Hand-over note, visit to a fertiliser packing plant

They stack filled plastic bags by hand and can't find people for the job. They want a palletizing robot arm with a suction gripper, and so do two other plants I have seen. We should plan for 300 a year.

The load
- Bags weigh up to 50 kg and measure about 680 x 890 x 150 mm. They must stay level all the way.
- The arm must carry 180 kg on its flange, gripper included, at a reach of 3,200 mm from its turning axis.
- If power or air fails, the bag must not fall.

The cell
- Bags are laid 1.6 to 2.4 m from the turning axis, on stacks up to 2.0 m above the floor.
- Pallets and conveyors stand all round, so it must cover a full circle.
- To keep pace, the main movements need 90°/s and the gripper's turn 250°/s.
- Between the conveyor legs there is a free square of 1.1 m at floor level.
- The hall crane lifts 1.5 t. The arm must go up in one piece, without its gripper and whatever it stands on.
- Fine dust is everywhere and must stay out of bearings and gears.
- Their last machine stood for days over a broken cable. Cables must be renewable without lifting the arm off its place.

Given connections
- Other grippers that they own fit ISO 9409-1-125-6-M10.
- Supply is 400 V three-phase, through a separate cabinet, and air at 6 bar.

Money and workshop
- Works cost should stay under €42,000 for the whole machine, without the cabinet.
- We are a general machine builder. We have no boring mill, and we can't grind gear teeth.

---

**What the load asks of the arm**

The payload weighs 180 x 9.81 = 1,770 N. A bag needs four movements: turn, out, up, and a turn about the upright. Tilting is unwanted, so a six-axis arm would bring two drives that only work to keep the bag level. I take four axes and let links do the levelling.

The upper arm is 1,270 mm long and the forearm 1,370. The shoulder stands 350 in front of the turning axis and the flange 250 beyond the wrist pivot. Rods must not fall into line with their cranks, so buffers stop the arms 19° short of straight. There the shoulder and wrist pivots are 2,604 mm apart, which gives 350 + 2,604 + 250 = 3,204 mm. One degree earlier it is still 3,200.

To pass over a 2.0 m stack the flange must rise to about 2,690 mm, and the wrist pivot lies 205 higher. With the base on the floor the shoulder is at 800. At 2.4 m out, the pivots would then be √(1,800² + 2,095²) = 2,762 mm apart, which is out of reach. A 600 mm pedestal brings that down to 2,340. The pedestal is an octagon of cut and bent S235, with a floor plate 920 over its flats.

**Keeping weight off the elbow**

A motor and reducer at the elbow would weigh about 150 kg and add 150 x 9.81 x 1.27 = 1.9 kN m to the shoulder, where the payload itself brings 1,770 x 1.27 = 2.2. So both drives sit on the shoulder line. One turns the upper arm. The other turns a 650 mm crank, and a rod parallel to the upper arm works the forearm's tail.

Two more parallelograms run from the column through a bell crank at the elbow to the wrist, and keep the flange level without a motor or software. The price is that the forearm's free travel depends on where the upper arm stands.

With the links' weight I estimate 5.1 kN m on the shoulder with the upper arm level, and 3.3 on the crank with the forearm level. The main motors give 30 N m at stall. Through 185:1 at 80% that is 4.4 kN m: enough for the crank, too little for the shoulder. A larger drive there would be a second type to buy. Instead, three nested springs in a drum behind the arm pull on an ear 280 mm from the shoulder. Together they have 20 N/mm. From upright to level the arm draws their rod out by 345 mm, and the pull grows from 1.0 to 7.9 kN. With an effective lever of 258 mm that returns 2.0 kN m and leaves 3.1 to the motor. The holding brake gives 43 x 185 = 8.0 kN m, so either arm stays up without power.

At full reach the rod meets the crank at only 23°, so its lever is 650 x sin 23° = 254 mm and its force 13 kN. With the arms fully folded the angle is 15°, and I estimate the elbow's load there at 27 kN, still to be tested. Rod ends turn on matched taper roller pairs on 40 mm pins. The forearm hangs beside the upper arm, and its hinge must resist tilting as well. It gets a crossed roller ring of 160 bore, and the bell crank one of 115.

**Turning, and stopping after a full circle**

The same motor drives axis 1 through a 22/132 gear pair and a hollow 30:1 reducer, 180:1 in all. I estimate the inertia at full reach at 3,400 kg m², of which the payload makes 180 x 3.2² = 1,840. The 12.25 kN m peak then gives 3.6 rad/s², and 95°/s in half a second.

We can't grind tooth flanks, so the gear pair stays as hobbed and hardened. That is tolerable ahead of the reducer: 0.3 mm of play at 198 mm radius, divided by 30, is 0.16 mm at full reach.

A fixed stop would cost part of the circle. Mine trails: a finger on the column pushes a slide along a rod, which gives ±185°. At 95°/s the arm carries ½ x 3,400 x 1.66² = 4.7 kJ. Rubber alone has no room for that, so a steel tube on either side of the slide folds up and is renewed after a crash. I estimate that the stop absorbs 5.8 to 6.9 kJ. The 105°/s of the shoulder and crank would bring 5.7 here and leave nothing in hand, and a thicker tube would load the finger and the base's lugs harder. So the drive of axis 1 is limited to 95°/s.

The flange has a 2 kW hollow-shaft motor on an 81:1 reducer. A 180 kg load the size of a 1.0 x 0.9 m plate has 27 kg m². Reaching 300°/s in a quarter of a second takes 570 N m, and 1,400 are there at peak.

**Castings, and what the cost aim decides**

A carbon-fibre forearm would be lighter, but hand lay-up and bonded bearing seats don't fit €42,000. Forearm, upper arm, column, links and wrist are sand-cast A356, which suits 300 a year and hollow shapes of this length. Iron would weigh about 2.6 times as much, so only the base, which doesn't move, is ductile iron. The upper arm's walls are 14 mm and the forearm's 10, with a thicker flank round the elbow seat. The cost aim also gives three axes one motor, and shoulder and crank one reducer type.

Without a boring mill, seats on opposite sides are cut in two set-ups located from the same holes. Lugs, pilot holes and tooling holes hold the castings down. Diamond locating pins are bought with their shanks ground to p6, as their press fit would not hold otherwise.

**Holding the bag**

Four 160 mm cups lift a bag easily: 490 N over four sealing areas of about 16,700 mm² is 7 kPa. Sideways it is different. At full reach and 95°/s the bag feels 1.66² x 3.2 = 8.8 m/s², nearly its weight. Two side plates therefore swing in, with wire fingers under the bag. An 80 mm air cylinder moves each through a yoke and crank.

If air fails, a sprung lock holds each cylinder's rod. Half the bag on the finger tips pushes with 245 N x 135/43 = 0.77 kN, and the lock holds 2.1. A non-return valve keeps the vacuum.

**Cables that can be renewed in place**

All lines enter a gasketed plug box at the back of the base. They lie in a spiral on an acetal floor inside the pedestal's top, then rise through an 88 mm bore in axis 1. Over 1,750 mm the bundle takes 185° either way, 106° a metre. A doorway of 230 x 400 in the pedestal gives access to a hatch that carries this floor. Further on, the wrist's lines run through the upper arm, loop round the elbow and follow the forearm. Air and signals reach the gripper through a rotary union and the hollow flange axis. The union stands 70 mm high on the wrist motor: 27 mm would hold its air way only, and I allow 43 for the eight slip rings above it.

**Putting it together**

Weld and machine the pedestal, then bolt on the base, the first reducer and the column. Add the shoulder drives with upper arm and crank, then the balancer, whose springs are closed in a press and fitted with the arm upright. Forearm, rods and wrist follow. The cable set goes in with all but one of its plugs on, and the gripper is built aside.

**Against the brief**

- 180 kg at 3,200 mm: reach met, 3,204 at the buffers. Continuous torque is met by estimate, 3.1 and 3.3 of 4.4 kN m; to be tested under load.
- Stacks to 2.0 m, 1.6 to 2.4 m out: met. At the top the pivots are 1,799 to 2,340 mm apart, and the forearm rises 13° of its 19.
- Full circle: met, 370°.
- Speeds: met, 95°/s on axis 1, 105°/s on the shoulder and crank, and 300°/s at the gripper. The motors allow 107 and 304.
- Level bag: met by the links, as long as their arms at 1,270 and 1,370 mm.
- Floor square: met, 920 mm. The plug box overhangs it, above 600 mm height.
- Crane: 1,200 kg intended, though my estimates for the parts add up to about 1,330; both under 1,500, to be weighed.
- Flange, 400 V and 6 bar: met, with six M10 on 125, 400 V motors and 3.0 kN per cylinder at 6 bar.
- Bag held on failure: at rest the locks hold by the sum above, but it isn't shown that a slack bag without vacuum stays on fingers reaching 59 mm in from each side plate. Their length must be worked out before release. Missed in full swing. At full reach one side plate could then bear 50 x 8.8 = 440 N, 243 mm below its shaft, which is 440 x 243/43 = 2.5 kN at the rod and more than the lock holds. There the cups must help; that, and how long the vacuum lasts, is to be tested. Before release each cylinder also needs a stronger rod lock: swing and weight together take 2.5 + 0.77 = 3.3 kN, and what braking adds has to be worked out. It may make the gripper longer and heavier.
- Dust: met at the arm's pivots and at axis 1's gears, sealed in the column's foot. Missed at the gripper's open jaw and stem bushes, which need wipers, and at the balancer's vents, which need filters. The taper roller pivots have seals and caps. Plain crossed roller rings would let dust in between their rings, so both have a seal on either face, which adds some friction.
- Cables in place: met. Plug box, hatch and split flanges open with the arm standing, and the 41 mm bundle passes the 88 mm bore.
- Cost: not costed, so €42,000 isn't shown; the sum is due before release. Cast links and shared drives serve it.

The weak spots are mine to own. The turning stop's 5.8 to 6.9 kJ against 4.7 are an estimate, so it needs a crash test. A drive still pushing at its peak adds 12.25/0.3 x 0.054 = 2.2 kJ, 6.9 in all: the cabinet must cut it before the tube folds, or the stop must take more. The stronger rod locks due before release are not in the model yet. Open jaws hang 113 mm below the top of a neighbouring bag, so beside one the new bag is dropped from about that height. I must ask the plants whether their bags bear it; if not, the jaws must open further. The first forearm and upper arm castings want X-raying for a small void in a thin wall. Many cut edges must be dressed by hand before painting.

design.py (build123d, millimetres) builds the pieces and their assembly, and ends with product, the parts list, where each made piece names the folder of its shop programs. Its other words: bodies: what moves as one, the first standing still; joins: how the copies of a body hold; joints: a tree, each at 0 in the pose drawn; stops: copies that meet at the end of a range; loops: pins that close a linkage; couples: gears, screws, belts and cables; followers: pushed along until they touch; springs: their two ends; order: each copy with the way it comes from, and how far; show: about six seconds of the product at work; stands: false if it is held, hung or bolted down; mounted: what a wall, door or bench holds; pushed: stays until it is moved on; yearly: how many are made in a year; spec: the ratings, loads, sizes and flows of such a product; turn: leaves its place by turning; drives: what moves each axis; tools: tool points with their payload; harnesses: wires and cables with their ends, holds and runs, cut to length; tolerances: datums, sizes and fits that matter, by piece. Part 1 of 6:

FILE: design.py
"""Four-axis palletizing robot, 180 kg at 3,200 mm, on a pedestal, with a bag gripper."""

import math
from bisect import bisect
from collections import defaultdict
from contextlib import contextmanager
from functools import cache
from itertools import accumulate
from typing import NamedTuple

from build123d import *


# ---------------------------------------------------------------- axes and pose
PEDESTAL_H = 600
SHOULDER_UP, SHOULDER_OUT = 800, 350  # axis 2 from the base's underside and from axis 1
UPPER_ARM, FOREARM = 1270, 1370
WRIST_OUT, WRIST_DOWN = 250, 205  # flange face from the wrist pivot
CRANK, TAIL_BEND = 650, 4  # elbow crank and forearm tail
REAR_LUG, FRONT_LUG = (265, 195), (-200, 165)  # short sides of the levelling parallelograms: rearward, up
LEAN, DIP, GRIPPER_TURN = 20, 24, 45  # upper arm from upright, forearm below level, axis 4
BASE_TURN = 42
ARM_ENDS, DIP_ENDS, BEND_ENDS = (51, 180), (-19, 115), (19, 161)  # at the buffers: upper arm from the rear, dip, forearm off the upper arm's line

STOCK, DRAFT, LEAD = 4, 1.5, 1  # machining stock and draft of castings; lead-in of seats
FIT, WIDE_FIT, PRESS = 0.02, 0.09, 0.048  # on the radius: clearance of small and large pilots, and interference
CLOSE_FIT = 0.015  # H7/h6 of the pilots that centre a motor on its reducer
PITCH = {3: 0.5, 4: 0.7, 5: 0.8, 6: 1, 8: 1.25, 10: 1.5, 12: 1.75, 16: 2, 20: 2.5, 24: 3}
CLEAR = {3: 3.4, 4: 4.5, 5: 5.5, 6: 6.6, 8: 9, 10: 11, 12: 13.5, 16: 17.5, 20: 22, 24: 25}
HEAD = {3: (5.5, 2.5), 4: (7, 3), 5: (8.5, 4), 6: (10, 5), 8: (13, 6), 10: (16, 8), 12: (18, 10), 16: (24, 14), 20: (30, 17)}  # ISO 4762: head, key
G18, G14 = (9.73, 0.907), (13.16, 1.337)  # pipe threads G1/8 and G1/4, ISO 228
UP, DOWN, RIGHT, LEFT, REAR, FRONT = (Vector(v) for v in ((0, 0, 1), (0, 0, -1), (1, 0, 0), (-1, 0, 0), (0, 1, 0), (0, -1, 0)))
STANDING = (Align.CENTER, Align.CENTER, Align.MIN)


# ---------------------------------------------------------------- round features
class Cut(NamedTuple):
    """Like round features: their mouths, the way into the metal, and their sizes."""

    kind: str
    at: list
    way: Vector
    d: float
    depth: float
    cored: float = 0  # opening that is there before the cut
    spigot: float = 0  # pilot that a facing cut leaves standing
    thread: float = 0  # length of full thread
    pitch: float = 0
    lead: float = 0  # chamfer at the mouth


def faced(at, way, d, cored=0, spigot=0, stock=STOCK):
    return Cut("face", [Vector(p) - way * stock for p in at], way, d, stock, cored, spigot)


def bored(at, way, d, depth, cored=0, lead=LEAD):
    return Cut("bore", at, way, d, depth, cored, lead=lead)


def drilled(at, way, d, depth):
    return Cut("drill", at, way, d, depth)


def sunk(at, way, d, depth):
    return Cut("sink", at, way, d, depth)


def reamed(at, way, d, depth):
    return Cut("ream", at, way, d, depth, lead=0.4)


def tapped(at, way, d, thread, depth=0, pitch=0):
    """A blind thread is drilled three pitches deeper; a through thread has depth = thread."""
    pitch = pitch or PITCH[d]
    return Cut("tap", at, way, d, depth or thread + 3 * pitch, thread=thread, pitch=pitch)


GAUGE_REACH, NOTCH_DEEP = 45, 3  # from a zero gauge's seat to the face that it feels


def notch(at, way):
    """The countersink that a zero gauge's feeler drops into."""
    return Cut("drill", [at - way * 0.1], way, 3, 6, lead=NOTCH_DEEP + 0.1)


def gauge_hole(at, way, depth):
    return tapped([at], way, 16, min(depth, 14), depth, 1.5)


def machine(cuts):
    """Takes round features out of the part that is being built."""
    tools = []
    for cut in cuts:
        r = cut.d / 2
        side = [(r + cut.lead, 0), (r, cut.lead), (r, cut.depth)] if cut.lead else [(r, 0), (r, cut.depth)]
        if 0 < cut.thread < cut.depth:
            core = round(cut.d - cut.pitch, 1) / 2
            side = [(r, 0), (r, cut.thread), (core, cut.thread), (core, cut.depth)]
        outline = Wire.make_polygon([(x, 0, z) for x, z in [(cut.spigot / 2, 0), *side, (cut.spigot / 2, cut.depth)]])
        tool = Solid.revolve(Face(outline), 360, Axis.Z)
        tools += [tool.moved(Plane(p, z_dir=cut.way).location) for p in cut.at]
    add(tools, mode=Mode.SUBTRACT)


def ring(d, count, z, first=0, centre=(0, 0), plane=Plane.XY):
    """Points on a pitch circle."""
    return [plane.from_local_coords(Vector(*centre, z) + Vector(d / 2, 0).rotate(Axis.Z, first + 360 * k / count)) for k in range(count)]


def corners(x, y, z, centre=(0, 0)):
    return [(centre[0] + i * x, centre[1] + j * y, z) for i in (-1, 1) for j in (-1, 1)]


# ---------------------------------------------------------------- outlines and plain bodies
def belt(wheels, inset=0):
    """The face inside a belt that runs anticlockwise round wheels (x, y, r); r < 0 is a hollow, 0 a corner."""
    wheels = [(Vector(x, y), r - inset if r else 0) for x, y, r in wheels]
    spans = []
    for (a, ra), (b, rb) in zip(wheels, wheels[1:] + wheels[:1]):
        out = (b - a).normalized().rotate(Axis.Z, -math.degrees(math.acos((ra - rb) / (b - a).length)))
        spans.append((a + out * ra, b + out * rb, rb))
    edges = []
    for (a, b, r), (c, _, _) in zip(spans, spans[1:] + spans[:1]):
        edges += [Edge.make_line(a, b)] + ([Edge.make_tangent_arc(b, b - a, c)] if r else [])
    return Face(Wire(edges))


def rounds(points):
    """The wheels that round the inner corners (x, y, r) of an open line."""
    wheels = []
    for a, b, c in zip(points, points[1:], points[2:]):
        m, n = ((Vector(q[:2]) - p[:2]).normalized().rotate(Axis.Z, 90) for p, q in ((a, b), (b, c)))
        r = math.copysign(b[2], m.cross(n).Z)
        centre = Vector(b[:2]) + (m + n) * (r / (1 + m.dot(n)))
        wheels.append((centre.X, centre.Y, r))
    return wheels


def cornered(points, inset=0):
    """The face inside rounded corners that run anticlockwise."""
    return belt(rounds(points[-1:] + points + points[:1]), inset)


def half_section(profile):
    """The face of a turned outline (r, z)."""
    return Face(Wire.make_polygon([(r, 0, z) for r, z in profile]))


def turned(profile):
    with BuildPart() as piece:
        revolve(half_section(profile), Axis.Z)
    return piece.part


def sleeve(bore, d, z0, z1):
    return [(bore / 2, z0), (d / 2, z0), (d / 2, z1), (bore / 2, z1)]


def drafted(outline, height, edge=0):
    """A body that stands on its outline and narrows upward, with a rounded rim."""
    body = Solid.extrude_taper(outline if outline.normal_at().Z > 0 else -outline, UP * height, DRAFT)
    return body.fillet(edge, body.faces().sort_by(Axis.Z)[-1].edges()) if edge else body


def slab(outline, z0, parting, z1, edge, plane=Plane.XY):
    """A cast plate or boss, drafted both ways from its parting."""
    with BuildPart() as plate:
        with Locations((0, 0, parting)):
            if z1 > parting:
                add(drafted(outline, z1 - parting, edge))
            if z0 < parting:
                add(drafted(outline, parting - z0, edge).mirror(Plane.XY))
    return plate.part.moved(plane.location)


def moulded(outline, crown, edge, plane=Plane.XY):
    """A link: its outline is drafted from the parting up to the crown, its shape seen along y; the rim is rounded."""
    with BuildPart() as link:
        add(Pos(0, 0, -8) * drafted(outline, crown.bounding_box().max.Y + 9))
        extrude(Plane.XZ * crown, 600, both=True, mode=Mode.INTERSECT)
        walls = [e for f in link.faces() if abs(f.normal_at().Z - math.sin(math.radians(DRAFT))) < 0.001 for e in f.edges()]
        fillet([e for e in walls if walls.count(e) == 1 and e.center().Z > -7], edge)
        split(bisect_by=Plane.XY)
        mirror(about=Plane.XY)
    return link.part.moved(plane.location)


def disc(d, x=0, y=0):
    return Face(Wire.make_circle(d / 2, Plane((x, y, 0))))


def oblong(x0, x1, y0, y1, r):
    return belt([(x0 + r, y0 + r, r), (x1 - r, y0 + r, r), (x1 - r, y1 - r, r), (x0 + r, y1 - r, r)])


class Bent(NamedTuple):
    """A bent sheet: the corners of its outer face seen along z, turning left at each; and its blank, along that line by z."""

    t: float
    radius: float
    line: list
    z: tuple


def bent(sheet):
    """The face of a bent sheet's edge."""
    points = [Vector(p) for p in sheet.line]
    left = [(b - a).normalized().rotate(Axis.Z, 90) for a, b in zip(points, points[1:])]
    big = sheet.radius + sheet.t
    centres = [p + (m + n) * (big / (1 + m.dot(n))) for p, m, n in zip(points[1:], left, left[1:])]
    wheels = [(points[0], 0), *((c, big) for c in centres), (points[-1], 0), (points[-1] + left[-1] * sheet.t, 0),
              *((c, -sheet.radius) for c in centres[::-1]), (points[0] + left[0] * sheet.t, 0)]
    return belt([(p.X, p.Y, r) for p, r in wheels])


# ---------------------------------------------------------------- lofted bodies
def section(x, y0, y1, z0, z1, n, mid, slope):
    """The outline across X at x: y0 to y1 wide at height mid, z0 to z1 high; n = 2 is an ellipse, 6 nearly square."""
    y, half, edges = (y0 + y1) / 2, (y1 - y0) / 2, []
    for high in (z1 - mid, z0 - mid):
        lean = min(slope * abs(high), 0.6 * half)
        turns = [k * math.pi / 400 for k in range(401)]
        rise = [abs(math.sin(t)) ** (2 / n) if 0 < k < 400 else 0 for k, t in enumerate(turns)]
        fine = [(x, y + (half - lean * r) * math.copysign(abs(math.cos(t)) ** (2 / n), math.cos(t)), mid + high * r) for t, r in zip(turns, rise)]
        run = [0, *accumulate(math.dist(a, b) for a, b in zip(fine, fine[1:]))]
        spots = [(bisect(run, s := run[-1] * k / 16) - 1, s) for k in range(1, 16)]
        points = [Vector(fine[i]) + (Vector(fine[i + 1]) - fine[i]) * ((s - run[i]) / (run[i + 1] - run[i])) for i, s in spots]
        ways = [Vector(0, -lean, way * high).normalized() * (run[-1] / 16) for way in (1, -1)]
        edges.append(Edge.make_spline([Vector(fine[0]), *points, Vector(fine[-1])], ways, parameters=list(range(17)), scale=False))
    return Wire(edges)


def even(rows, count):
    """Rows at even steps, on curves through the given ones that never overshoot."""
    steps = [math.hypot(b[0] - a[0], max(abs(v - u) for u, v in zip(a[1:5], b[1:5]))) for a, b in zip(rows, rows[1:])]
    rates = [[(v - u) / h for u, v in zip(a, b)] for a, b, h in zip(rows, rows[1:], steps)]
    slopes = [rates[0], *([2 * p * q / (p + q) if p * q > 0 else 0 for p, q in zip(a, b)] for a, b in zip(rates, rates[1:])), rates[-1]]
    out = []
    for i in range(count):
        s, k = i * sum(steps) / (count - 1), 0
        while k < len(steps) - 1 and s > steps[k]:
            s, k = s - steps[k], k + 1
        t, h = s / steps[k], steps[k]
        out.append([(1 + 2 * t) * (1 - t) ** 2 * a + t * (1 - t) ** 2 * h * p + t * t * (3 - 2 * t) * b + t * t * (t - 1) * h * q
                    for a, b, p, q in zip(rows[k], rows[k + 1], slopes[k], slopes[k + 1])])
    return out


def lofted(rows, wall=0, mid=0, at=Plane.XY, count=14):
    """A smooth solid along X through rows (x, y0, y1, z0, z1, n), parted at z = mid; with wall, the room inside it."""
    rows = [(*row, mid) for row in rows]
    beside = lambda k: (rows[max(k - 1, 0)], rows[min(k + 1, len(rows) - 1)])
    slope = lambda k, i: (beside(k)[1][i] - beside(k)[0][i]) / (beside(k)[1][0] - beside(k)[0][0])
    rows = [(r[0], *(r[i] + wall * math.hypot(1, slope(k, i)) * (1 if i % 2 else -1) for i in range(1, 5)), *r[5:]) for k, r in enumerate(rows)]
    rows = even(rows, count)
    steep = [min(math.hypot(1, max(abs(slope(k, 1)), abs(slope(k, 2)))), 4) for k in range(count)]
    return Solid.make_loft([at * section(*row, math.tan(math.radians(2)) * s) for row, s in zip(rows, steep)])


# ---------------------------------------------------------------- standard parts
@cache
def make_cap_screw(d, length):
    head, key = HEAD[d]
    with BuildPart() as screw:
        revolve(half_section([(0, -length), (d / 2 - 0.5, -length), (d / 2, 0.5 - length), (d / 2, 0), (head / 2, 0),
                              (head / 2, 0.9 * d), (head / 2 - 0.1 * d, d), (0, d)]), Axis.Z)
        with BuildSketch(Plane.XY.offset(d)):
            RegularPolygon(key / 2, 6, major_radius=False)
        extrude(amount=-0.55 * d, mode=Mode.SUBTRACT)
    return screw.part


def make_countersunk_screw(length):
    """ISO 10642 M6."""
    with BuildPart() as screw:
        revolve(half_section([(0, -length), (2.5, -length), (3, 0.5 - length), (3, -3.7), (6.7, 0), (0, 0)]), Axis.Z)
        with BuildSketch():
            RegularPolygon(2, 6, major_radius=False)
        extrude(amount=-2.7, mode=Mode.SUBTRACT)
    return screw.part


def make_hexagon(flats, height, profile, bore=0):
    """A bolt, nut, pillar or fitting: a hexagon that stands on z = 0, and its turned rest."""
    with BuildPart() as piece:
        with BuildSketch():
            RegularPolygon(flats / 2, 6, major_radius=False)
        extrude(amount=height)
        if profile:
            revolve(half_section(profile), Axis.Z)
        if bore:
            Hole(bore / 2)
    return piece.part


def make_set_screw(d, length):
    with BuildPart() as screw:
        revolve(half_section([(0, -length), (d / 2 - 0.6, -length), (d / 2, 0.6 - length), (d / 2, 0), (0, 0)]), Axis.Z)
        with BuildSketch():
            RegularPolygon(d / 4, 6, major_radius=False)
        extrude(amount=-d / 2, mode=Mode.SUBTRACT)
    return screw.part


def make_dowel(d, length):
    return turned([(0, 0), (0.4 * d, 0), (d / 2, d / 10), (d / 2, length - d / 10), (0.4 * d, length), (0, length)])


def make_o_ring(bore, cord):
    with BuildPart() as seal:
        Torus((bore + cord) / 2, cord / 2)
    return seal.part


def make_shaft_seal(shaft, d, width):
    """DIN 3760, type A."""
    r, h = shaft / 2, (d - shaft) / 2
    case = [(0.93, 0), (1, 0.1), (1, 0.9), (0.93, 1), (0.72, 1), (0.72, 0.28)]
    lip = [(0.3, 0.28), (0.36, 0.88), (0.23, 0.95), (0, 0.72), (0.2, 0.28), (0.22, 0)]
    return turned([(r + a * h, b * width) for a, b in case] + [(r + a * width, b * width) for a, b in lip])


def make_key(width, height, length):
    """DIN 6885 A, along z, its floor on x = 0."""
    with BuildPart() as key:
        with BuildSketch(Plane.YZ):
            SlotOverall(length, width, rotation=90)
        extrude(amount=height)
    return key.part


def make_oil_plug():
    """DIN 908 M18x1.5."""
    with BuildPart() as plug:
        revolve(half_section([(0, -12), (9, -12), (9, 0), (11.5, 0), (11.5, 4), (0, 4)]), Axis.Z)
        with BuildSketch(Plane.XY.offset(4)):
            RegularPolygon(4, 6, major_radius=False)
        extrude(amount=-7.5, mode=Mode.SUBTRACT)
    return plug.part


CORD, CORD_GROOVE = 4, (5.6, 3.2)  # O-ring cord; its groove's width and depth
SEAL_RING_T = 1.5  # copper rings DIN 7603
THICK_WASHER = {10: (10.5, 25, 4), 16: (17, 40, 6)}  # DIN 7349
BUFFER_D, BUFFER_H = 50, 40  # end stops of axes 2 and 3
EARTH_WASHER = (6.4, 11, 0.7)  # DIN 6798 A, pressed flat; its teeth are left out
PUSH_IN = {6: (G18, 6, 13, 4.5), 8: (G18, 6, 14, 6), 12: (G14, 7, 20, 6)}  # by hose: thread, its length, flats, bore
FITTING_H = {6: 19, 8: 21, 12: 26}
SWITCH_CABLE_D = 5


def make_arm_buffer():
    return turned([(0, -16), (5, -16), (5, 0), (BUFFER_D / 2, 0), (BUFFER_D / 2 - 1, BUFFER_H - 3), (BUFFER_D / 2 - 4, BUFFER_H), (0, BUFFER_H)])


def buffer_seat(at, angle, way, centre=(0, 0)):
    """Where a buffer stands whose tip lies at (r, z) on the radius at an angle; way = 1 points it anticlockwise."""
    out = REAR.rotate(Axis.Z, angle) * way
    return Plane(Vector(at[0], 0, at[1]).rotate(Axis.Z, angle) + centre - out * BUFFER_H, x_dir=UP, z_dir=out)


def buffer_cuts(seats):
    return [tapped([seat.origin], -seat.z_dir, 10, 17) for seat in seats]


def wedge(seats, z0, z1):
    """The lug between two buffers that stand back to back."""
    outline = cornered([(*tuple(seat.origin + seat.y_dir * side * (BUFFER_D / 2 + 6))[:2], 4) for seat in seats for side in (1, -1)])
    return Solid.extrude(Pos(0, 0, z0) * outline, UP * (z1 - z0))


PIN_OVER, PIN_UNDER = 0.02, 0.01  # a hardened pin's shank is pressed into its reamed hole; a sword pin's head slips into the other


def make_sword_pin(d, length):
    """A diamond pin, the second locator of a joint: its head bears on two narrow lands along y, and leaves the distance to the first free"""
    shank, head, lead, neck = (d + PIN_OVER) / 2, (d - PIN_UNDER) / 2, d / 10, length / 2 - 1
    with BuildPart() as pin:
        revolve(half_section([(0, 0), (shank - lead, 0), (shank, lead), (shank, neck), (0.4 * d, neck), (head, neck + 1),
                              (head, length - lead), (head - lead, length), (0, length)]), Axis.Z)
        with BuildSketch(Plane.XY.offset(neck)):
            Circle(d)
            Polygon((0.4 * d, 0), (0, 0.7 * d), (-0.4 * d, 0), (0, -0.7 * d), align=None, mode=Mode.SUBTRACT)
        extrude(amount=length, mode=Mode.SUBTRACT)
    return pin.part


def make_grease_nipple(d=6, shank=5):
    """DIN 71412 A."""
    return make_hexagon(d + 1, 3, [(0, -shank), (d / 2, -shank), (d / 2, 3.5), (2.3, 4.5), (2.3, 6), (3.25, 7), (3.25, 8), (2, 10), (0, 10)], 1.5)


def make_push_in(hose):
    (d, _), length, flats, bore = PUSH_IN[hose]
    r, top = flats / 2 - 0.1, FITTING_H[hose]
    collar = [(hose / 2 + 2, top - 3), (hose / 2 + 2, top), (0, top)]
    return make_hexagon(flats, 5, [(0, -length), (d / 2, -length), (d / 2, 0), (r, 1), (r, top - 3), *collar], bore)


def make_cable_gland():
    return make_hexagon(15, 5, [(0, -7), (6, -7), (6, 8), (7.5, 8), (7.5, 17), (5, 21), (0, 21)], SWITCH_CABLE_D)


# A matched pair of taper roller bearings 32008 stands back to back in every eye. Its snap ring parts the cups, and its spacer, ground
# to the end play, parts the cones: the pin's screw clamps cones and spacer, and its force passes no roller.
PIN_D, EYE_BORE, TAPER_W, CIRCLIP_T, CIRCLIP_GROOVE = 40, 68, 19, 2.5, (71, 2.65)
EYE_SEAT = EYE_BORE - 0.06  # the cups are shrunk into light alloy, which takes up 0.14 along a pair: its 0.11 of end play becomes 0.03 of preload


def make_taper_cup():
    return turned([(28.2, 0), (EYE_BORE / 2 - 0.6, 0), (EYE_BORE / 2, 0.6), (EYE_BORE / 2, 14.5), (31.8, 14.5)])


def make_taper_cone():
    """Inner ring; its rollers are one band"""
    return turned([(PIN_D / 2, 0), (23.5, 0), (23.5, 3.2), (28.6, 1.9), (31.7, 14.4), (25.6, 15.8), (27, 16.4), (27, TAPER_W), (PIN_D / 2, TAPER_W)])


def make_circlip():
    with BuildPart() as clip:
        with BuildSketch():
            Circle(CIRCLIP_GROOVE[0] / 2)
            Circle(29.5, mode=Mode.SUBTRACT)
            Rectangle(9, 40, align=(Align.CENTER, Align.MAX), mode=Mode.SUBTRACT)
        extrude(amount=CIRCLIP_T / 2, both=True)
    return clip.part


class RollerRing(NamedTuple):
    """Bolted crossed roller bearing, twelve screws in each ring."""

    bore: float
    d: float
    width: float
    rollers: float
    inner_circle: float
    outer_circle: float
    screw: int
    sink: float

    def threads(self):
        return [tapped(ring(self.inner_circle, 12, self.width), DOWN, self.screw, self.width, self.width)]


ELBOW_RING = RollerRing(160, 295, 35, 227.5, 184, 270, 10, 10.8)
BELL_RING = RollerRing(115, 240, 28, 178, 139, 217, 8, 8.6)


def make_outer_ring(b):
    """The seals in its two faces are drawn with it"""
    r, z, v = b.rollers / 2, b.width / 2, 0.28 * b.width
    lip, deep = r - 0.95, 3
    with BuildPart() as outer:
        revolve(half_section([(lip, 0), (b.d / 2 - 1, 0), (b.d / 2, 1), (b.d / 2, b.width - 1), (b.d / 2 - 1, b.width), (lip, b.width),
                              (lip, b.width - deep), (r + 1, b.width - deep), (r + 1, z + v - 1), (r + v, z), (r + 1, z - v + 1),
                              (r + 1, deep), (lip, deep)]), Axis.Z)
        holes = ring(b.outer_circle, 12, b.width)
        machine([drilled(holes, DOWN, CLEAR[b.screw], b.width), sunk(holes, DOWN, 1.75 * b.screw, b.sink)])
    return outer.part


def make_inner_ring(b):
    """Its rollers are one band"""
    r, z, v = b.rollers / 2, b.width / 2, 0.28 * b.width - 0.05
    with BuildPart() as inner:
        revolve(half_section([(b.bore / 2, 0), (r - 1, 0), (r - 1, z - v - 1), (r + v, z), (r - 1, z + v + 1), (r - 1, b.width), (b.bore / 2, b.width)]), Axis.Z)
        machine(b.threads())
    return inner.part


CLIP_WALL, CLIP_FOOT = 3, 4


def clip_screw(d):
    """From a P-clip's bundle to its screw."""
    return d / 2 + CLIP_WALL + 8


def make_p_clip(d):
    """The bundle runs along y; the origin is under the M6 screw."""
    with BuildPart() as clip:
        with BuildSketch(Plane.XZ):
            with Locations((9, 0)):
                Rectangle(clip_screw(d) + 7, CLIP_FOOT, align=(Align.MAX, Align.MIN))
            with Locations((-clip_screw(d), d / 2 + CLIP_WALL)):
                Circle(d / 2 + CLIP_WALL - 0.2)
                Circle(d / 2, mode=Mode.SUBTRACT)
        extrude(amount=10, both=True)
        machine([drilled([(0, 0, CLIP_FOOT)], DOWN, CLEAR[6], CLIP_FOOT)])
    return clip.part


FLANGE_T, FLANGE_H = 8, 22


def flange_screws(d, z):
    return corners(d / 2 + 5, d / 2 + 5, z)


def make_conduit_flange(d, insert=0):
    """Its two halves close in the conduit's corrugations, or on a rubber insert; they are drawn as one"""
    with BuildPart() as flange:
        extrude(oblong(*[-d / 2 - 13, d / 2 + 13] * 2, 8), FLANGE_T)
        extrude(disc(d + 10), FLANGE_H)
        machine([bored([(0, 0, FLANGE_H)], DOWN, insert or d, FLANGE_H, lead=2), drilled(flange_screws(d, 0), UP, CLEAR[6], FLANGE_T)])
    return flange.part


BALL_BORE, BALL_D, BALL_W, BALL_SEAT_W = 45, 60, 32, 25  # spherical plain bearing GE 45 UK-2RS, which runs dry on PTFE
BALL_SHAFT, BALL_HOUSING = BALL_BORE + 0.018, EYE_BORE - 0.016  # its maker's fits, m6 and M7


def make_ball_seat():
    with BuildPart() as seat:
        Cylinder(EYE_BORE / 2, BALL_SEAT_W)
        Sphere(BALL_D / 2 + 0.04, mode=Mode.SUBTRACT)
    return seat.part


def make_ball_ring():
    with BuildPart() as ball:
        Sphere(BALL_D / 2)
        revolve(half_section(sleeve(BALL_BORE, EYE_BORE, -BALL_W / 2, BALL_W / 2)), Axis.Z, mode=Mode.INTERSECT)
    return ball.part


# ---------------------------------------------------------------- servo motors: flange face on z = 0, shaft down
class Servo(NamedTuple):
    side: float
    length: float
    flange: float
    spigot: float
    circle: float
    screw: int
    shaft: float
    reach: float
    hollow: float
    key: tuple
    bearing: tuple  # outside diameter, width
    stator: tuple  # bore, outside diameter, from, to
    brake: tuple  # diameter, from, to
    resolver: tuple
    sockets: list  # mouth, way out and diameter of the power and the resolver socket

    def key_place(self):
        return Pos(self.shaft / 2 - self.key[1] + 3, 0, 3 + self.key[2] / 2 - self.reach)

    def bearing_levels(self):
        return 0, self.brake[1] - self.bearing[1] - 2


# Flanges FF300 and FF130, IEC 60072
MAIN_SERVO = Servo(260, 310, 20, 250, 300, 16, 32, 58, 0, (10, 8, 32), (80, 18), (124, 200, 28, 200), (165, 228, 284), (70, 290, 316),
                   [((-35, -152, 250), DOWN, 30), ((35, -152, 250), DOWN, 24)])
WRIST_SERVO = Servo(130, 245, 12, 110, 130, 8, 30, 35, 20, (8, 7, 20), (55, 13), (60, 98, 20, 155), (90, 178, 212), (62, 217, 237), 
                    [((-25, -78, 205), FRONT, 24), ((-25, -78, 165), FRONT, 18)])
UNION_PILOT, UNION_SCREWS = 42, tapped(ring(60, 2, WRIST_SERVO.length), DOWN, 5, 10, 10)
CENTRE_HOLE = tapped([(0, 0, -MAIN_SERVO.reach)], UP, 12, 28)  # DIN 332 D


def make_motor_housing(m):
    half, step, corner = m.side / 2, round(0.76 * m.length), m.circle / 2 / math.sqrt(2)
    notch = corner - HEAD[m.screw][0] / 2 - 2
    with BuildPart() as housing:
        extrude(oblong(-half, half, -half, half, half / 5), m.flange)
        with BuildSketch(Plane.XY.offset(m.flange)) as frame:
            Rectangle(m.side - 8, m.side - 8)
            with PolarLocations((notch + half / 2) * math.sqrt(2), 4, 45, rotate=False):
                RectangleRounded(half, half, 0.75 * m.screw, mode=Mode.SUBTRACT)  # the key's way to the screws
            chamfer([v for v in frame.vertices() if max(abs(v.X), abs(v.Y)) > half - 5], half / 16)
            with PolarLocations(half - 4, 4):
                with Locations(*[(0, k * notch / 4) for k in range(-3, 4, 1 if m.hollow else 6)]):
                    Rectangle(4, 4, mode=Mode.SUBTRACT)  # between the ribs
        extrude(amount=step - m.flange)
        with BuildSketch(Plane.XY.offset(step)) as cap:
            Rectangle(*[m.side - (10 if m.hollow else 32)] * 2)
            chamfer(cap.vertices(), m.side / (3.3 if m.hollow else 5))
        extrude(amount=m.length - step)
        chamfer(housing.edges().group_by(Axis.Z)[-1], 3)
        extrude(disc(m.spigot - 2 * CLOSE_FIT), -4)
        if m.hollow:
            machine([UNION_SCREWS, bored([(0, 0, m.length)], DOWN, UNION_PILOT, 4)])
        else:  # resolver cover, and the cap over the shaft's end
            revolve(half_section([(r, m.length + z) for r, z in [(0, 0), (88, 0), (84, 22), (17, 22), (15, 72), (10, 78), (0, 78)]]), Axis.Z)
            for d, circle, z in ((8, 212, m.length), (5, 144, m.length + 22)):  # tie screws, and those of the cover
                with Locations(*ring(circle, 4, z, 45)):
                    add(make_cap_screw(d, 4))
            extrude(Pos(0, 0, step - 18) * (disc(2 * m.side) - oblong(*[5 - half, half - 5] * 2, 0)), 2, mode=Mode.SUBTRACT)  # seam of the end shield
        for mouth, out, d in m.sockets:
            with Locations(Plane(mouth, z_dir=-out)):
                Cylinder(d / 2, 1.3 * d, align=STANDING)
            if not m.hollow:
                with Locations((mouth[0], mouth[1] + 20, mouth[2] + 0.8 * d)):
                    Box(d - 4, 40, 0.8 * d)
        front, back = m.bearing_levels()
        for room in (sleeve(0, m.shaft + 1, -4, m.length if m.hollow else m.resolver[2]), sleeve(0, m.stator[1], m.stator[2] - 4, m.stator[3] + 4),
                     sleeve(0, m.bearing[0], front, back + m.bearing[1]), sleeve(0, *m.brake), sleeve(0, *m.resolver)):
            revolve(half_section(room), Axis.Z, mode=Mode.SUBTRACT)
        machine([drilled(ring(m.circle, 4, m.flange, 45), DOWN, CLEAR[m.screw], m.flange)])
    return housing.part


def make_motor_stator(m):
    """Lamination pack between the winding heads."""
    a, b, z0, z1 = m.stator[0] / 2, m.stator[1] / 2, *m.stator[2:]
    return turned([(a + 5, z0), (b - 6, z0), (b - 3, z0 + 20), (b, z0 + 20), (b, z1 - 20), (b - 3, z1 - 20), (b - 6, z1), (a + 5, z1), (a, z1 - 20), (a, z0 + 20)])


def make_motor_rotor(m):
    with BuildPart() as rotor:
        for d, z0, z1 in ((m.shaft, -m.reach, -4), (m.shaft - 0.06, -4, m.resolver[2] - 1), (m.stator[0] - 2, m.stator[2] + 20, m.stator[3] - 20),
                          (m.brake[0] - 24, m.brake[1] + 0.3, m.brake[1] + 8), (m.resolver[0] - 22, m.resolver[1] + 3, m.resolver[2] - 3)):
            revolve(half_section(sleeve(m.hollow, d, z0, z1)), Axis.Z)  # shaft end, shaft, magnets, brake disc, resolver rotor
        add(m.key_place() * make_key(*m.key), mode=Mode.SUBTRACT)
        if not m.hollow:
            machine([CENTRE_HOLE])
    return rotor.part


def make_motor_brake(m):
    r, z0, z1 = m.brake[0] / 2, *m.brake[1:]
    return turned([(r - 10, z0), (r, z0), (r, z1), (m.shaft / 2 + 5, z1), (m.shaft / 2 + 5, z0 + 8.3), (r - 10, z0 + 8.3)])


# ---------------------------------------------------------------- cycloidal reducers: carrier face on z = 0, input above
class Reducer(NamedTuple):
    case: list
    carrier: list
    race: tuple  # bore, outside diameter and width of a main bearing
    race_levels: tuple
    case_cuts: list
    carrier_cuts: list
    planets: tuple = ()  # circle, diameter, from, to


def cord_groove(bore, z):
    return faced([(0, 0, z - CORD_GROOVE[1])], DOWN, bore + CORD + CORD_GROOVE[0], spigot=bore + CORD - CORD_GROOVE[0], stock=CORD_GROOVE[1])


TURN_FLANGE, TURN_PILOT, TURN_BOSS, TURN_CORD = (63, 83), 552, 200, 558
TURN_CASE_SCREWS, TURN_CARRIER_SCREWS, GEAR_SCREWS = (586, 48), (340, 12), (140, 8)
TURN_DRAIN = Vector(0, 276, 41)
CARRIER_CORD, ARM_CORD, PLATE_CORD = 305, 370, 112  # in a carrier's face, O-rings lie on both sides of its through bolts
DOWEL_SEAT = 20  # half of a dowel
TURN_DOWEL = Vector(TURN_CARRIER_SCREWS[0] / 2, 0).rotate(Axis.Z, 15)
CAM_DOWELS = [Vector(TURN_CASE_SCREWS[0] / 2, 0).rotate(Axis.Z, a) for a in (-22.5, 22.5)]
TURN_REDUCER = Reducer(
    [(221, 8), (276, 8), (280, 12), (280, 63), (308, 63), (308, 83), (TURN_PILOT / 2 - WIDE_FIT, 83), (TURN_PILOT / 2 - WIDE_FIT, 90), (275, 91), (269, 91), (269, 75), (221, 75)],
    [(60, -6), (TURN_BOSS / 2 - 1, -6), (TURN_BOSS / 2 - WIDE_FIT, -5), (TURN_BOSS / 2 - WIDE_FIT, 0), (220, 0), (220, 75), (85.05, 75),
     (85.05, 55.1), (95, 55.1), (95, 29.9), (85.05, 29.9), (85.05, 10), (54, 10), (54, 6), (60, 6)],
    (410, 474, 20), (12, 51),
    [drilled(ring(*TURN_CASE_SCREWS, TURN_FLANGE[0], 3.75), UP, CLEAR[12], 20), cord_groove(TURN_CORD, TURN_FLANGE[1]),
     sunk([TURN_DRAIN + REAR * 4], FRONT, 26, 4), tapped([TURN_DRAIN], FRONT, 18, 16, 56, 1.5), reamed([p + UP * TURN_FLANGE[0] for p in CAM_DOWELS], UP, 12, DOWEL_SEAT)],
    [drilled(ring(*TURN_CARRIER_SCREWS, 50), DOWN, CLEAR[20], 50), sunk(ring(*TURN_CARRIER_SCREWS, 75), DOWN, 33, 25), reamed([TURN_DOWEL], UP, 16, DOWEL_SEAT),
     *(cord_groove(bore, CORD_GROOVE[1]) for bore in (CARRIER_CORD, ARM_CORD))])
GEAR_LEVEL = 88
TURN_INPUT_CUTS = [tapped(ring(*GEAR_SCREWS, GEAR_LEVEL), DOWN, 10, 20)]

ARM_FLANGE, ARM_TOP, ARM_MOTOR_FACE = (60, 80), 115, 173
ARM_BODY, ARM_RIM, ARM_COLLAR, ARM_MOUTH, ARM_BOSS = 440, 560, 460, 352, 100
ARM_CASE_SCREWS, ARM_LID_SCREWS, ARM_CARRIER_SCREWS = (524, 30), (420, 24), (280, 12)
CRANK_DOWEL, CRANK_BOLT_SEAT = Vector(ARM_CARRIER_SCREWS[0] / 2, 0), 52
ARM_DOWEL = CRANK_DOWEL.rotate(Axis.Z, 15)
ARM_REDUCER = Reducer(
    [(ARM_MOUTH / 2, 8), (ARM_BODY / 2 - 1, 8), (ARM_BODY / 2 - WIDE_FIT, 9), (ARM_BODY / 2 - WIDE_FIT, 60), (ARM_RIM / 2, 60), (ARM_RIM / 2, 78), (ARM_RIM / 2 - 2, 80),
     (ARM_COLLAR / 2 - CLOSE_FIT, 80), (ARM_COLLAR / 2 - CLOSE_FIT, ARM_TOP - 1), (ARM_COLLAR / 2 - 1, ARM_TOP), (ARM_MOUTH / 2, ARM_TOP)],
    [(0, -8), (ARM_BOSS / 2 - 1, -8), (ARM_BOSS / 2 - FIT, -7), (ARM_BOSS / 2 - FIT, 0), (175, 0), (175, 96), (0, 96)],
    (322, 384, 22), (12, 66),
    [drilled(ring(*ARM_CASE_SCREWS, ARM_FLANGE[0]), UP, CLEAR[12], 20), tapped(ring(*ARM_LID_SCREWS, ARM_TOP), DOWN, 12, 22), cord_groove(ARM_CORD, ARM_TOP)],
    [tapped(ring(*ARM_CARRIER_SCREWS, 0), UP, 16, 30), reamed([ARM_DOWEL], UP, 16, DOWEL_SEAT)],
    (143, 96, 99, 121))
CRANK_REDUCER = ARM_REDUCER._replace(  # the same reducer, with a carrier for through bolts
    carrier_cuts=[drilled(ring(*ARM_CARRIER_SCREWS, 0, 15), UP, CLEAR[16], CRANK_BOLT_SEAT), sunk(ring(*ARM_CARRIER_SCREWS, 96, 15), DOWN, 26, 96 - CRANK_BOLT_SEAT),
                  reamed([CRANK_DOWEL], UP, 16, DOWEL_SEAT), *(cord_groove(bore, CORD_GROOVE[1]) for bore in (PLATE_CORD, CARRIER_CORD))])
ARM_INPUT_SEAT = 109  # the gear slips onto the motor's keyed shaft, and a screw in its centre hole pulls it against the shaft's end
ARM_INPUT = [(10, 97), (22, 97), (23, 98), (23, 124), (25, 130), (25, 167), (17, 167), (16, 166), (16, 115), (CLEAR[12] / 2, 115),
             (CLEAR[12] / 2, ARM_INPUT_SEAT), (10, ARM_INPUT_SEAT)]

HAND_FLANGE, HAND_TOP, HAND_BODY, HAND_BOSS = (17, 35), 115, 160, 60
HAND_CASE_SCREWS, HAND_CARRIER_SCREWS = (182, 16), (104, 12)
HAND_PORT, HAND_HOLLOW = Vector(0, -78, 67), 24
HAND_OUTLET = Plane(Vector(82, 0, 9.5).rotate(Axis.Z, 168.75), z_dir=RIGHT.rotate(Axis.Z, 168.75))  # between two screws
HAND_GREASE_WAYS = [  # new grease goes in above the gears, and drives the old out below them
    tapped([HAND_PORT], REAR, 8, 7, 7, 1), drilled([HAND_PORT + REAR * 6], REAR.rotate(Axis.X, 25), 3, 12),
    tapped([HAND_OUTLET.origin], -HAND_OUTLET.z_dir, 8, 9, 9, 1), drilled([HAND_OUTLET.origin], -HAND_OUTLET.z_dir, 5, 20)]
HAND_REDUCER = Reducer(
    [(63, 2), (82, 2), (82, 17), (100, 17), (100, 35), (HAND_BODY / 2 - FIT, 35), (HAND_BODY / 2 - FIT, 55), (78, 58), (78, HAND_TOP),
     (WRIST_SERVO.spigot / 2, HAND_TOP), (WRIST_SERVO.spigot / 2, 110), (21.1, 110), (21.1, 94), (63, 94)],
    [(HAND_HOLLOW / 2, -5), (HAND_BOSS / 2 - 1, -5), (HAND_BOSS / 2 - FIT, -4), (HAND_BOSS / 2 - FIT, 0), (62, 0), (62, 68), (HAND_HOLLOW / 2, 68)],
    (116, 140, 12), (22, 52),
    [drilled(ring(*HAND_CASE_SCREWS, HAND_FLANGE[0]), UP, CLEAR[8], 18), tapped(ring(WRIST_SERVO.circle, 4, HAND_TOP, 45), DOWN, 8, 16, 16), *HAND_GREASE_WAYS],
    [tapped(ring(*HAND_CARRIER_SCREWS, 0, 15), UP, 8, 17, 17)],
    (79, 40, 71, 83))
HAND_INPUT = [(10, 69), (19, 69), (19, 85), (21, 89), (21, 109), (15, 109), (15, 80), (10, 80)]


def make_reducer_case(gear):
    with BuildPart() as case:
        revolve(half_section(gear.case), Axis.Z)
        for z in gear.race_levels:
            revolve(half_section(sleeve(*gear.race[:2], z, z + gear.race[2])), Axis.Z, mode=Mode.SUBTRACT)
        machine(gear.case_cuts)
    return case.part


def make_reducer_carrier(gear):
    with BuildPart() as carrier:
        revolve(half_section(gear.carrier), Axis.Z)
        for z in gear.race_levels:
            revolve(half_section(sleeve(gear.race[0] - 0.08, gear.race[1], z - 0.04, z + gear.race[2] + 0.04)), Axis.Z, mode=Mode.SUBTRACT)
        machine(gear.carrier_cuts)
        if gear.planets:  # spur wheels on the three eccentric shafts
            circle, d, z0, z1 = gear.planets
            with Locations(*ring(circle, 3, z0)):
                Cylinder(d / 2, z1 - z0, align=STANDING)
                Cylinder(d / 6, 8)
    return carrier.part


def make_input_gear(profile, motor, face):
    with BuildPart() as gear:
        revolve(half_section(profile), Axis.Z)
        with Locations((0, 0, face - motor.reach)):
            Box(motor.shaft / 2 + 3.3, motor.key[0], motor.reach, align=(Align.MIN, Align.CENTER, Align.MIN), mode=Mode.SUBTRACT)
    return gear.part


def make_turn_input():
    with BuildPart() as shaft:
        revolve(half_section([(54, 10.1), (85, 10.1), (85, 30), (94, 30), (94, 55), (85, 55), (85, GEAR_LEVEL),
                              (59.98, GEAR_LEVEL), (59.98, GEAR_LEVEL + 6), (54, GEAR_LEVEL + 6)]), Axis.Z)
        machine(TURN_INPUT_CUTS)
    return shaft.part


# ---------------------------------------------------------------- pivots: z = 0 is the middle of the eye, the lug lies below
EYE_W, EYE_D, LUG_GAP, PIN_SEAT, PIN_SCREW_LEVEL, POST_H = 60, 136, 33, 10, 9, 43
SEAL_TRACK = 50
CONE_BACK = TAPER_W + CIRCLIP_T / 2
FORK_FACE, FORK_GAP = 72, 37
# A steel ring in each cast lug takes the pin's foot and the spacer ring, and spreads the screw's 80 kN over 1,800 mm2:
# 45 MPa on the casting, and 62 at the edge under the balancer's pull
SEAT_D = 64
SEAT_RING = [(PIN_D / 2 + 0.5, -PIN_SEAT), (SEAT_D / 2 - 0.5, -PIN_SEAT), (SEAT_D / 2 - FIT, 0.5 - PIN_SEAT), (SEAT_D / 2 - FIT, -0.5), (SEAT_D / 2 - 0.5, 0),
             (PIN_D / 2 + 0.5, 0), (PIN_D / 2, -0.5), (PIN_D / 2, 0.5 - PIN_SEAT)]


def pin_profile(top, head=SEAL_TRACK):
    r, foot = PIN_D / 2 - 0.005, -LUG_GAP - PIN_SEAT + 0.6  # the foot stays clear of the seat's floor
    shoulder = [(SEAL_TRACK / 2 - FIT, FORK_GAP - 3), (head / 2 - LEAD, FORK_GAP - 3), (head / 2 - FIT, FORK_GAP - 2)] if head > SEAL_TRACK else []
    return [(8.75, foot), (r - LEAD, foot), (r, foot + LEAD), (r, CONE_BACK), (SEAL_TRACK / 2 - 0.5, CONE_BACK), (SEAL_TRACK / 2 - FIT, CONE_BACK + 1), *shoulder,
            (head / 2 - FIT, top - 0.5), (head / 2 - 0.5, top), (13, top), (13, PIN_SCREW_LEVEL), (8.75, PIN_SCREW_LEVEL)]


def cap_profile(d, height):
    """A low dome with a spigot that is pressed into an eye's bore, and a gap under its rim to prise it off."""
    r = EYE_SEAT / 2 + PRESS
    return [(0, 0), (r - 4, 0), (r - 4, -6), (r - 0.5, -6), (r, -5), (r, 0), (d / 2 - 3, 0), (d / 2, 1.2), (d / 2, height / 2),
            (d / 2 - 2, 0.8 * height), (d / 2 - 8, height), (0, height)]


EYE_PIN, FORK_PIN = pin_profile(27), pin_profile(62, SEAT_D)
SPACER_RING = [(20.1, -LUG_GAP), (SEAL_TRACK / 2 - 0.5, -LUG_GAP), (SEAL_TRACK / 2, 0.5 - LUG_GAP), (SEAL_TRACK / 2, -CONE_BACK - 1),
               (SEAL_TRACK / 2 - 0.5, -CONE_BACK), (20.1, -CONE_BACK)]
PIVOT_POST = [(8.75, -PIN_SEAT + 1), (PIN_D / 2 - LEAD, -PIN_SEAT + 1), (PIN_D / 2 - FIT, -PIN_SEAT + 2), (PIN_D / 2 - FIT, 0), (43, 0), (43, 10), (31, POST_H),
              (PIN_D / 2 + LEAD, POST_H), (PIN_D / 2, POST_H - LEAD), (PIN_D / 2, POST_H - PIN_SEAT), (8.75, POST_H - PIN_SEAT)]
EYE_CAP, FORK_CAP, HUB_CAP = cap_profile(130, 9), cap_profile(92, 5), cap_profile(150, 10)
WRIST_CAP_CUTS = [tapped([(0, 0, EYE_CAP[-1][1])], DOWN, 6, EYE_CAP[-1][1], EYE_CAP[-1][1])]


def eye_cuts(x, y, z=0, way=DOWN, plane=Plane.XY, seat=EYE_SEAT):
    """Face, bearing bore and circlip groove of an eye whose middle is at x, y, z."""
    level = lambda out: [plane.from_local_coords(Vector(x, y, z) - way * out)]
    into = plane.z_dir * way.Z
    return [faced(level(EYE_W / 2), into, EYE_D + 18, EYE_BORE - 2 * STOCK), bored(level(EYE_W / 2), into, seat, EYE_W + 0.5, EYE_BORE - 2 * STOCK),
            Cut("groove", level(CIRCLIP_GROOVE[1] / 2), into, *CIRCLIP_GROOVE, EYE_BORE)]


def lug_cuts(at, way, thick, run_out=0, d=SEAT_D, proud=0):
    """Bore for a seat ring, which may stand proud of the lug, and thread for the pivot pin's screw."""
    floor = Vector(at) + way * PIN_SEAT
    return [bored([Vector(at) + way * proud], way, d, PIN_SEAT - proud, lead=0 if proud else LEAD), tapped([floor], way, 16, thick - PIN_SEAT - run_out, thick - PIN_SEAT)]


def eye_core(x, y):
    return Solid.make_cylinder(EYE_BORE / 2 - STOCK, 130, Plane((x, y, -65)))


def eye_boss(x, y, parting=0):
    return slab(disc(EYE_D, x, y), -EYE_W / 2, parting, EYE_W / 2 + STOCK, 6)


# ---------------------------------------------------------------- pedestal
PLATE_CORNER, FLOOR_T, TOP_T, SHELL_FLATS, SHELL_T, MANHOLE = 498, 19.05, 36, 800, 9.53, 500
SHELL_H = PEDESTAL_H - FLOOR_T - TOP_T
SHELL_CORNERS = [tuple(Vector(SHELL_FLATS / 2 / math.cos(math.pi / 8), 0).rotate(Axis.Z, 22.5 + 45 * k)) for k in range(4)]
SHELL = Bent(SHELL_T, 14, [(SHELL_FLATS / 2, 0), *SHELL_CORNERS, (-SHELL_FLATS / 2, 0)], (0, SHELL_H))  # half of the octagon
FEET = (30, 150, 270)
FOOT_BOLTS = [Vector(418, side * 36).rotate(Axis.Z, foot) for foot in FEET for side in (-1, 1)]
FOOT_DOWELS = [Vector(x, 232) for x in (300, -300)]
# The cable loop of axis 1 lies on a glide floor in the manhole, which stands on a hatch under the top plate. Through the door in the pedestal's back
# the hatch is unscrewed and let down, and the loop is inspected or laid with the robot in place
GLIDE_D, GLIDE_T, GLIDE_SCREWS, GLIDE_POST_H = MANHOLE - 6, 6, (340, 4), 35
GLIDE_CUTS = [drilled(ring(*GLIDE_SCREWS, GLIDE_T), DOWN, CLEAR[6], GLIDE_T)._replace(lead=3.4)]
HATCH_D, HATCH_T, HATCH_SCREWS = 570, 3.04, (540, 4)
DOORWAY, DOOR, DOOR_SCREWS = (-115, 115, -200, 200, 50), (-140, 140, -235, 235, 30), [(x, y) for x in (-128, 128) for y in (-190, 0, 190)]
DOOR_FACE = Plane((0, SHELL_FLATS / 2, SHELL_H / 2), x_dir=LEFT, z_dir=REAR)
DOOR_SHELL_CUTS = [tapped([DOOR_FACE.from_local_coords(p) for p in DOOR_SCREWS], FRONT, 6, SHELL_T, SHELL_T)]
PEDESTAL_EYES = [Vector(335, 0, TOP_T).rotate(Axis.Z, foot + BASE_TURN) for foot in FEET]  # for eyebolts DIN 580 M16, which lift the pedestal alone
TOP_PLATE_CUTS = [tapped([p.rotate(Axis.Z, BASE_TURN) + UP * TOP_T for p in FOOT_BOLTS], DOWN, 24, TOP_T, TOP_T),
                  reamed([p.rotate(Axis.Z, BASE_TURN) + UP * TOP_T for p in FOOT_DOWELS], DOWN, 20, 28), tapped(PEDESTAL_EYES, DOWN, 16, TOP_T, TOP_T)]
HATCH_THREADS = tapped(ring(*HATCH_SCREWS, 0, 45), UP, 8, 20)
TOP_PLATE_TOOLING = [drilled(ring(HATCH_SCREWS[0], 8, TOP_T, 22.5), DOWN, CLEAR[6], TOP_T)]  # hold it while it is faced


def make_floor_plate():
    """With eight holes for anchors"""
    with BuildPart() as plate:
        with BuildSketch():
            RegularPolygon(PLATE_CORNER, 8, rotation=22.5)
            Circle(SHELL_FLATS / 2 - 45, mode=Mode.SUBTRACT)
            with PolarLocations(PLATE_CORNER - 38, 8, 22.5):
                Circle(11, mode=Mode.SUBTRACT)
        extrude(amount=FLOOR_T)
    return plate.part


def make_pedestal_shell():
    with BuildPart() as shell:
        extrude(bent(SHELL), SHELL_H, dir=UP)
    return shell.part


def make_door_shell():
    with BuildPart() as shell:
        add(make_pedestal_shell())
        extrude(DOOR_FACE * oblong(*DOORWAY), SHELL_T, dir=FRONT, mode=Mode.SUBTRACT)
        machine(DOOR_SHELL_CUTS)
    return shell.part


def make_door():
    return flat_plate(oblong(*DOOR), HATCH_T, [(CLEAR[6], DOOR_SCREWS)])


def make_top_plate():
    with BuildPart() as plate:
        with BuildSketch():
            RegularPolygon(PLATE_CORNER, 8, rotation=22.5)
            Circle(MANHOLE / 2, mode=Mode.SUBTRACT)
        extrude(amount=TOP_T)
        machine([*TOP_PLATE_CUTS, HATCH_THREADS, *TOP_PLATE_TOOLING])
    return plate.part


def make_glide_floor():
    return flat_plate(disc(GLIDE_D), GLIDE_T, cuts=GLIDE_CUTS)


def make_hatch():
    return flat_plate(disc(HATCH_D), HATCH_T, [(CLEAR[8], HATCH_THREADS.at), (CLEAR[6], ring(*GLIDE_SCREWS, 0))])


# ---------------------------------------------------------------- base: the stop lies toward -x, the plug box toward +y
BASE_H, FOOT_T, FOOT_SEAT, FOOT_OUT, FOOT_W, WAIST = 262, 35, 32, 445, 200, 355
BASE_DRUM = [(0, 0), (325, 0), (324, 33), (302, 41), (288, 56), (281, 80), (268, 235), (258, 256), (228, 258), (226, BASE_H + STOCK), (0, BASE_H + STOCK)]

BASE_ROOM = [(0, -50), (285, -50), (283, 8), (266, 40), (259, 80), (247, 205), (228, 226), (80, 226), (80, 320), (0, 320)]
STOP_LUG, STOP_EARS = (-378, -215, -159, 159), (-355, -160, -203, 203)
STOP_FLOOR, STOP_ROD, STOP_GAP = 165, (-316, 206), 169  # the channel's floor; the rod's x and z; half the gap between the ears
STOP_CHANNEL = (-400, -276, -STOP_GAP, STOP_GAP, 10)  # milled: its floor keeps the slide upright
# Three threads in the flange take swivel hoist rings M24 or the transport frame's fork pockets: folded, the robot's weight lies between them
LIFTING_POINTS = [Vector(255, 280), Vector(-255, 280), Vector(0, -365)]
GAUGE_LUG, GAUGE_TURN, GAUGE_TOP, GAUGE_LEVEL = (250, 362, -45, 45), -27, 160, 138
BOX_FACE, BOX_LEVEL, BOX_W, BOX_H, BOX_DEEP, BOX_WALL = 305, 135, 304.8, 177.8, 210, 6.35
BOX_SCREWS, CABLE_WAY = (130, 68), 88
BASE_EARTH = (-95, BOX_FACE, BOX_LEVEL + 30)
GAUGE_FEET = [Vector(340, y).rotate(Axis.Z, GAUGE_TURN) for y in (-25, 25)]
SWITCH_PAD = STOP_EARS[3] - 6
SWITCH_SCREWS = [(x, SWITCH_PAD, 135) for x in (-326, -298)]
STOP_ROD_D, STOP_ROD_END, STOP_ROD_SCREW = 45, 195, Vector(STOP_ROD[0], -183, STOP_ROD[1] + 30)
BASE_CUTS = [
    faced([(0, 0, BASE_H)], DOWN, 460, 160), bored([(0, 0, BASE_H)], DOWN, TURN_BOSS, 8, 160), reamed([TURN_DOWEL + UP * BASE_H], DOWN, 16, DOWEL_SEAT + 1),
    tapped(ring(*TURN_CARRIER_SCREWS, BASE_H), DOWN, 20, 36, 36),
    tapped([p + UP * FOOT_SEAT for p in LIFTING_POINTS], DOWN, 24, FOOT_SEAT, FOOT_SEAT),
    sunk([p + UP * (FOOT_T + 1) for p in FOOT_BOLTS + LIFTING_POINTS], DOWN, 48, FOOT_T + 1 - FOOT_SEAT),
    drilled([p + UP * FOOT_SEAT for p in FOOT_BOLTS], DOWN, CLEAR[24], FOOT_SEAT),
    reamed([p + UP * FOOT_T for p in FOOT_DOWELS], DOWN, 20, FOOT_T),
    tapped([p + UP * GAUGE_TOP for p in GAUGE_FEET], DOWN, 8, 18),
    bored([(0, BOX_FACE, BOX_LEVEL)], FRONT, CABLE_WAY, 20, CABLE_WAY - 2 * STOCK),
    tapped([(x, BOX_FACE, z) for x, z, _ in corners(*BOX_SCREWS, 0, (0, BOX_LEVEL))], FRONT, 8, 19), tapped([BASE_EARTH], FRONT, 6, 14),
    faced([(STOP_ROD[0], SWITCH_PAD, STOP_FLOOR)], FRONT, 170), tapped(SWITCH_SCREWS, FRONT, 8, 16), sunk([STOP_ROD_SCREW + UP * STOCK], DOWN, 15, STOCK)]
BASE_JIG_CUTS = [drilled([STOP_ROD_SCREW], DOWN, 8.2, 54), tapped([STOP_ROD_SCREW + DOWN * 54], DOWN, 8, 19),
                 *(drilled([(STOP_ROD[0], y, STOP_ROD[1])], way, STOP_ROD_D, STOP_EARS[3] - STOP_GAP) for y, way in zip(STOP_EARS[2:], (REAR, FRONT)))]


@cache
def base_outside():
    with BuildPart() as base:
        with BuildSketch() as flange:
            with BuildLine():
                for foot in FEET:
                    a, b, c = (Vector(FOOT_OUT, side * FOOT_W / 2).rotate(Axis.Z, foot + turn) for side, turn in ((-1, 0), (1, 0), (-1, 120)))
                    Line(a, b)
                    ThreePointArc(b, Vector(WAIST, 0).rotate(Axis.Z, foot + 60), c)
            make_face()
            fillet(flange.vertices(), 40)
        add(slab(flange.face(), -STOCK, -STOCK, FOOT_T, 5))
        revolve(half_section(BASE_DRUM), Axis.Z)
        add(slab(oblong(*STOP_LUG, 24), -STOCK, -STOCK, STOP_ROD[1], 6))
        add(slab(oblong(*STOP_EARS, 24), -STOCK, -STOCK, STOP_ROD_SCREW.Z + STOCK, 6))
        add(slab(oblong(STOP_CHANNEL[0], STOP_CHANNEL[1] - STOCK, STOCK - STOP_GAP, STOP_GAP - STOCK, 8), STOP_FLOOR + STOCK, 250, 250, 4), mode=Mode.SUBTRACT)
        add(Rot(0, 0, GAUGE_TURN) * slab(oblong(*GAUGE_LUG, 14), -STOCK, -STOCK, GAUGE_TOP, 4))
        add(slab(oblong(-166, 166, 190, BOX_FACE + 8, 12), 20, 20, BOX_LEVEL + BOX_H / 2 + 6, 4))
    return base.part


@cache
def base_core():
    with BuildPart() as core:
        revolve(half_section(BASE_ROOM), Axis.Z)
        add(slab(oblong(STOP_LUG[0] + 24, -180, STOP_LUG[2] + 24, STOP_LUG[3] - 24, 16), -50, -50, STOP_FLOOR - 22, 8))
        add(slab(oblong(STOP_EARS[0] + 24, -255, STOP_EARS[2] + 24, STOP_EARS[3] - 24, 16), -50, -50, STOP_FLOOR - 50, 8))
        add(Rot(0, 0, GAUGE_TURN) * slab(oblong(200, GAUGE_LUG[1] - 22, -24, 24, 16), -50, -50, GAUGE_TOP - 34, 8))
        add(slab(oblong(-140, 140, 150, BOX_FACE - 28, 18), 45, 45, 200, 8))
        with Locations(Plane((0, 230, BOX_LEVEL), z_dir=REAR)):
            Cylinder(CABLE_WAY / 2 - STOCK, 100, align=STANDING)
    return core.part


def make_base():
    with BuildPart() as base:
        add(base_outside())
        add(base_core(), mode=Mode.SUBTRACT)
        split(bisect_by=Plane.XY)
        with Locations((0, BOX_FACE, FOOT_T + 8)):
            Box(400, 20, 250, align=(Align.CENTER, Align.MIN, Align.MIN), mode=Mode.SUBTRACT)  # the plug box's face
        extrude(Pos(0, 0, STOP_FLOOR) * oblong(*STOP_CHANNEL), BASE_H, mode=Mode.SUBTRACT)
        machine(BASE_CUTS + BASE_JIG_CUTS)
    return base.part


# Trailing stop: the column's cam pushes the slide against a buffer, 5 degrees past a half turn. At full load, reach and speed axis 1 carries 4.7 kJ.
# A tube behind the buffer then folds up at 81 kN over 54 mm; with the slide's friction on the rod the finger meets 107 to 127 kN, and gives up 5.8 to 6.9 kJ.
SLIDE_W, FINGER_W, STOP_TRAVEL, SLIDE_SHOULDER = 60, 30, 61, 36
SLIDE_OUTLINE = [(-26, -32, 8), (29, -32, 8), (29, 28, 8), (27, 64, 5), (-3, 64, 5), (-26, 26, 8)]
BUFFER_TIP, STOP_BUFFER = STOP_TRAVEL + SLIDE_W / 2, (STOP_ROD_D - 1.2, 56, 10)  # a buffer in each end centres the tube on the rod
CRUSH_D, CRUSH_WALL, CRUSH_SPAN = 60.325, 2.3, (BUFFER_TIP + 2, STOP_GAP)
CRUSH_CUTS = [drilled([p], Vector(-p.X, -p.Y).normalized(), 10, 4) for p in ring(CRUSH_D, 4, CRUSH_SPAN[0] + 20, 45)]  # start the first fold
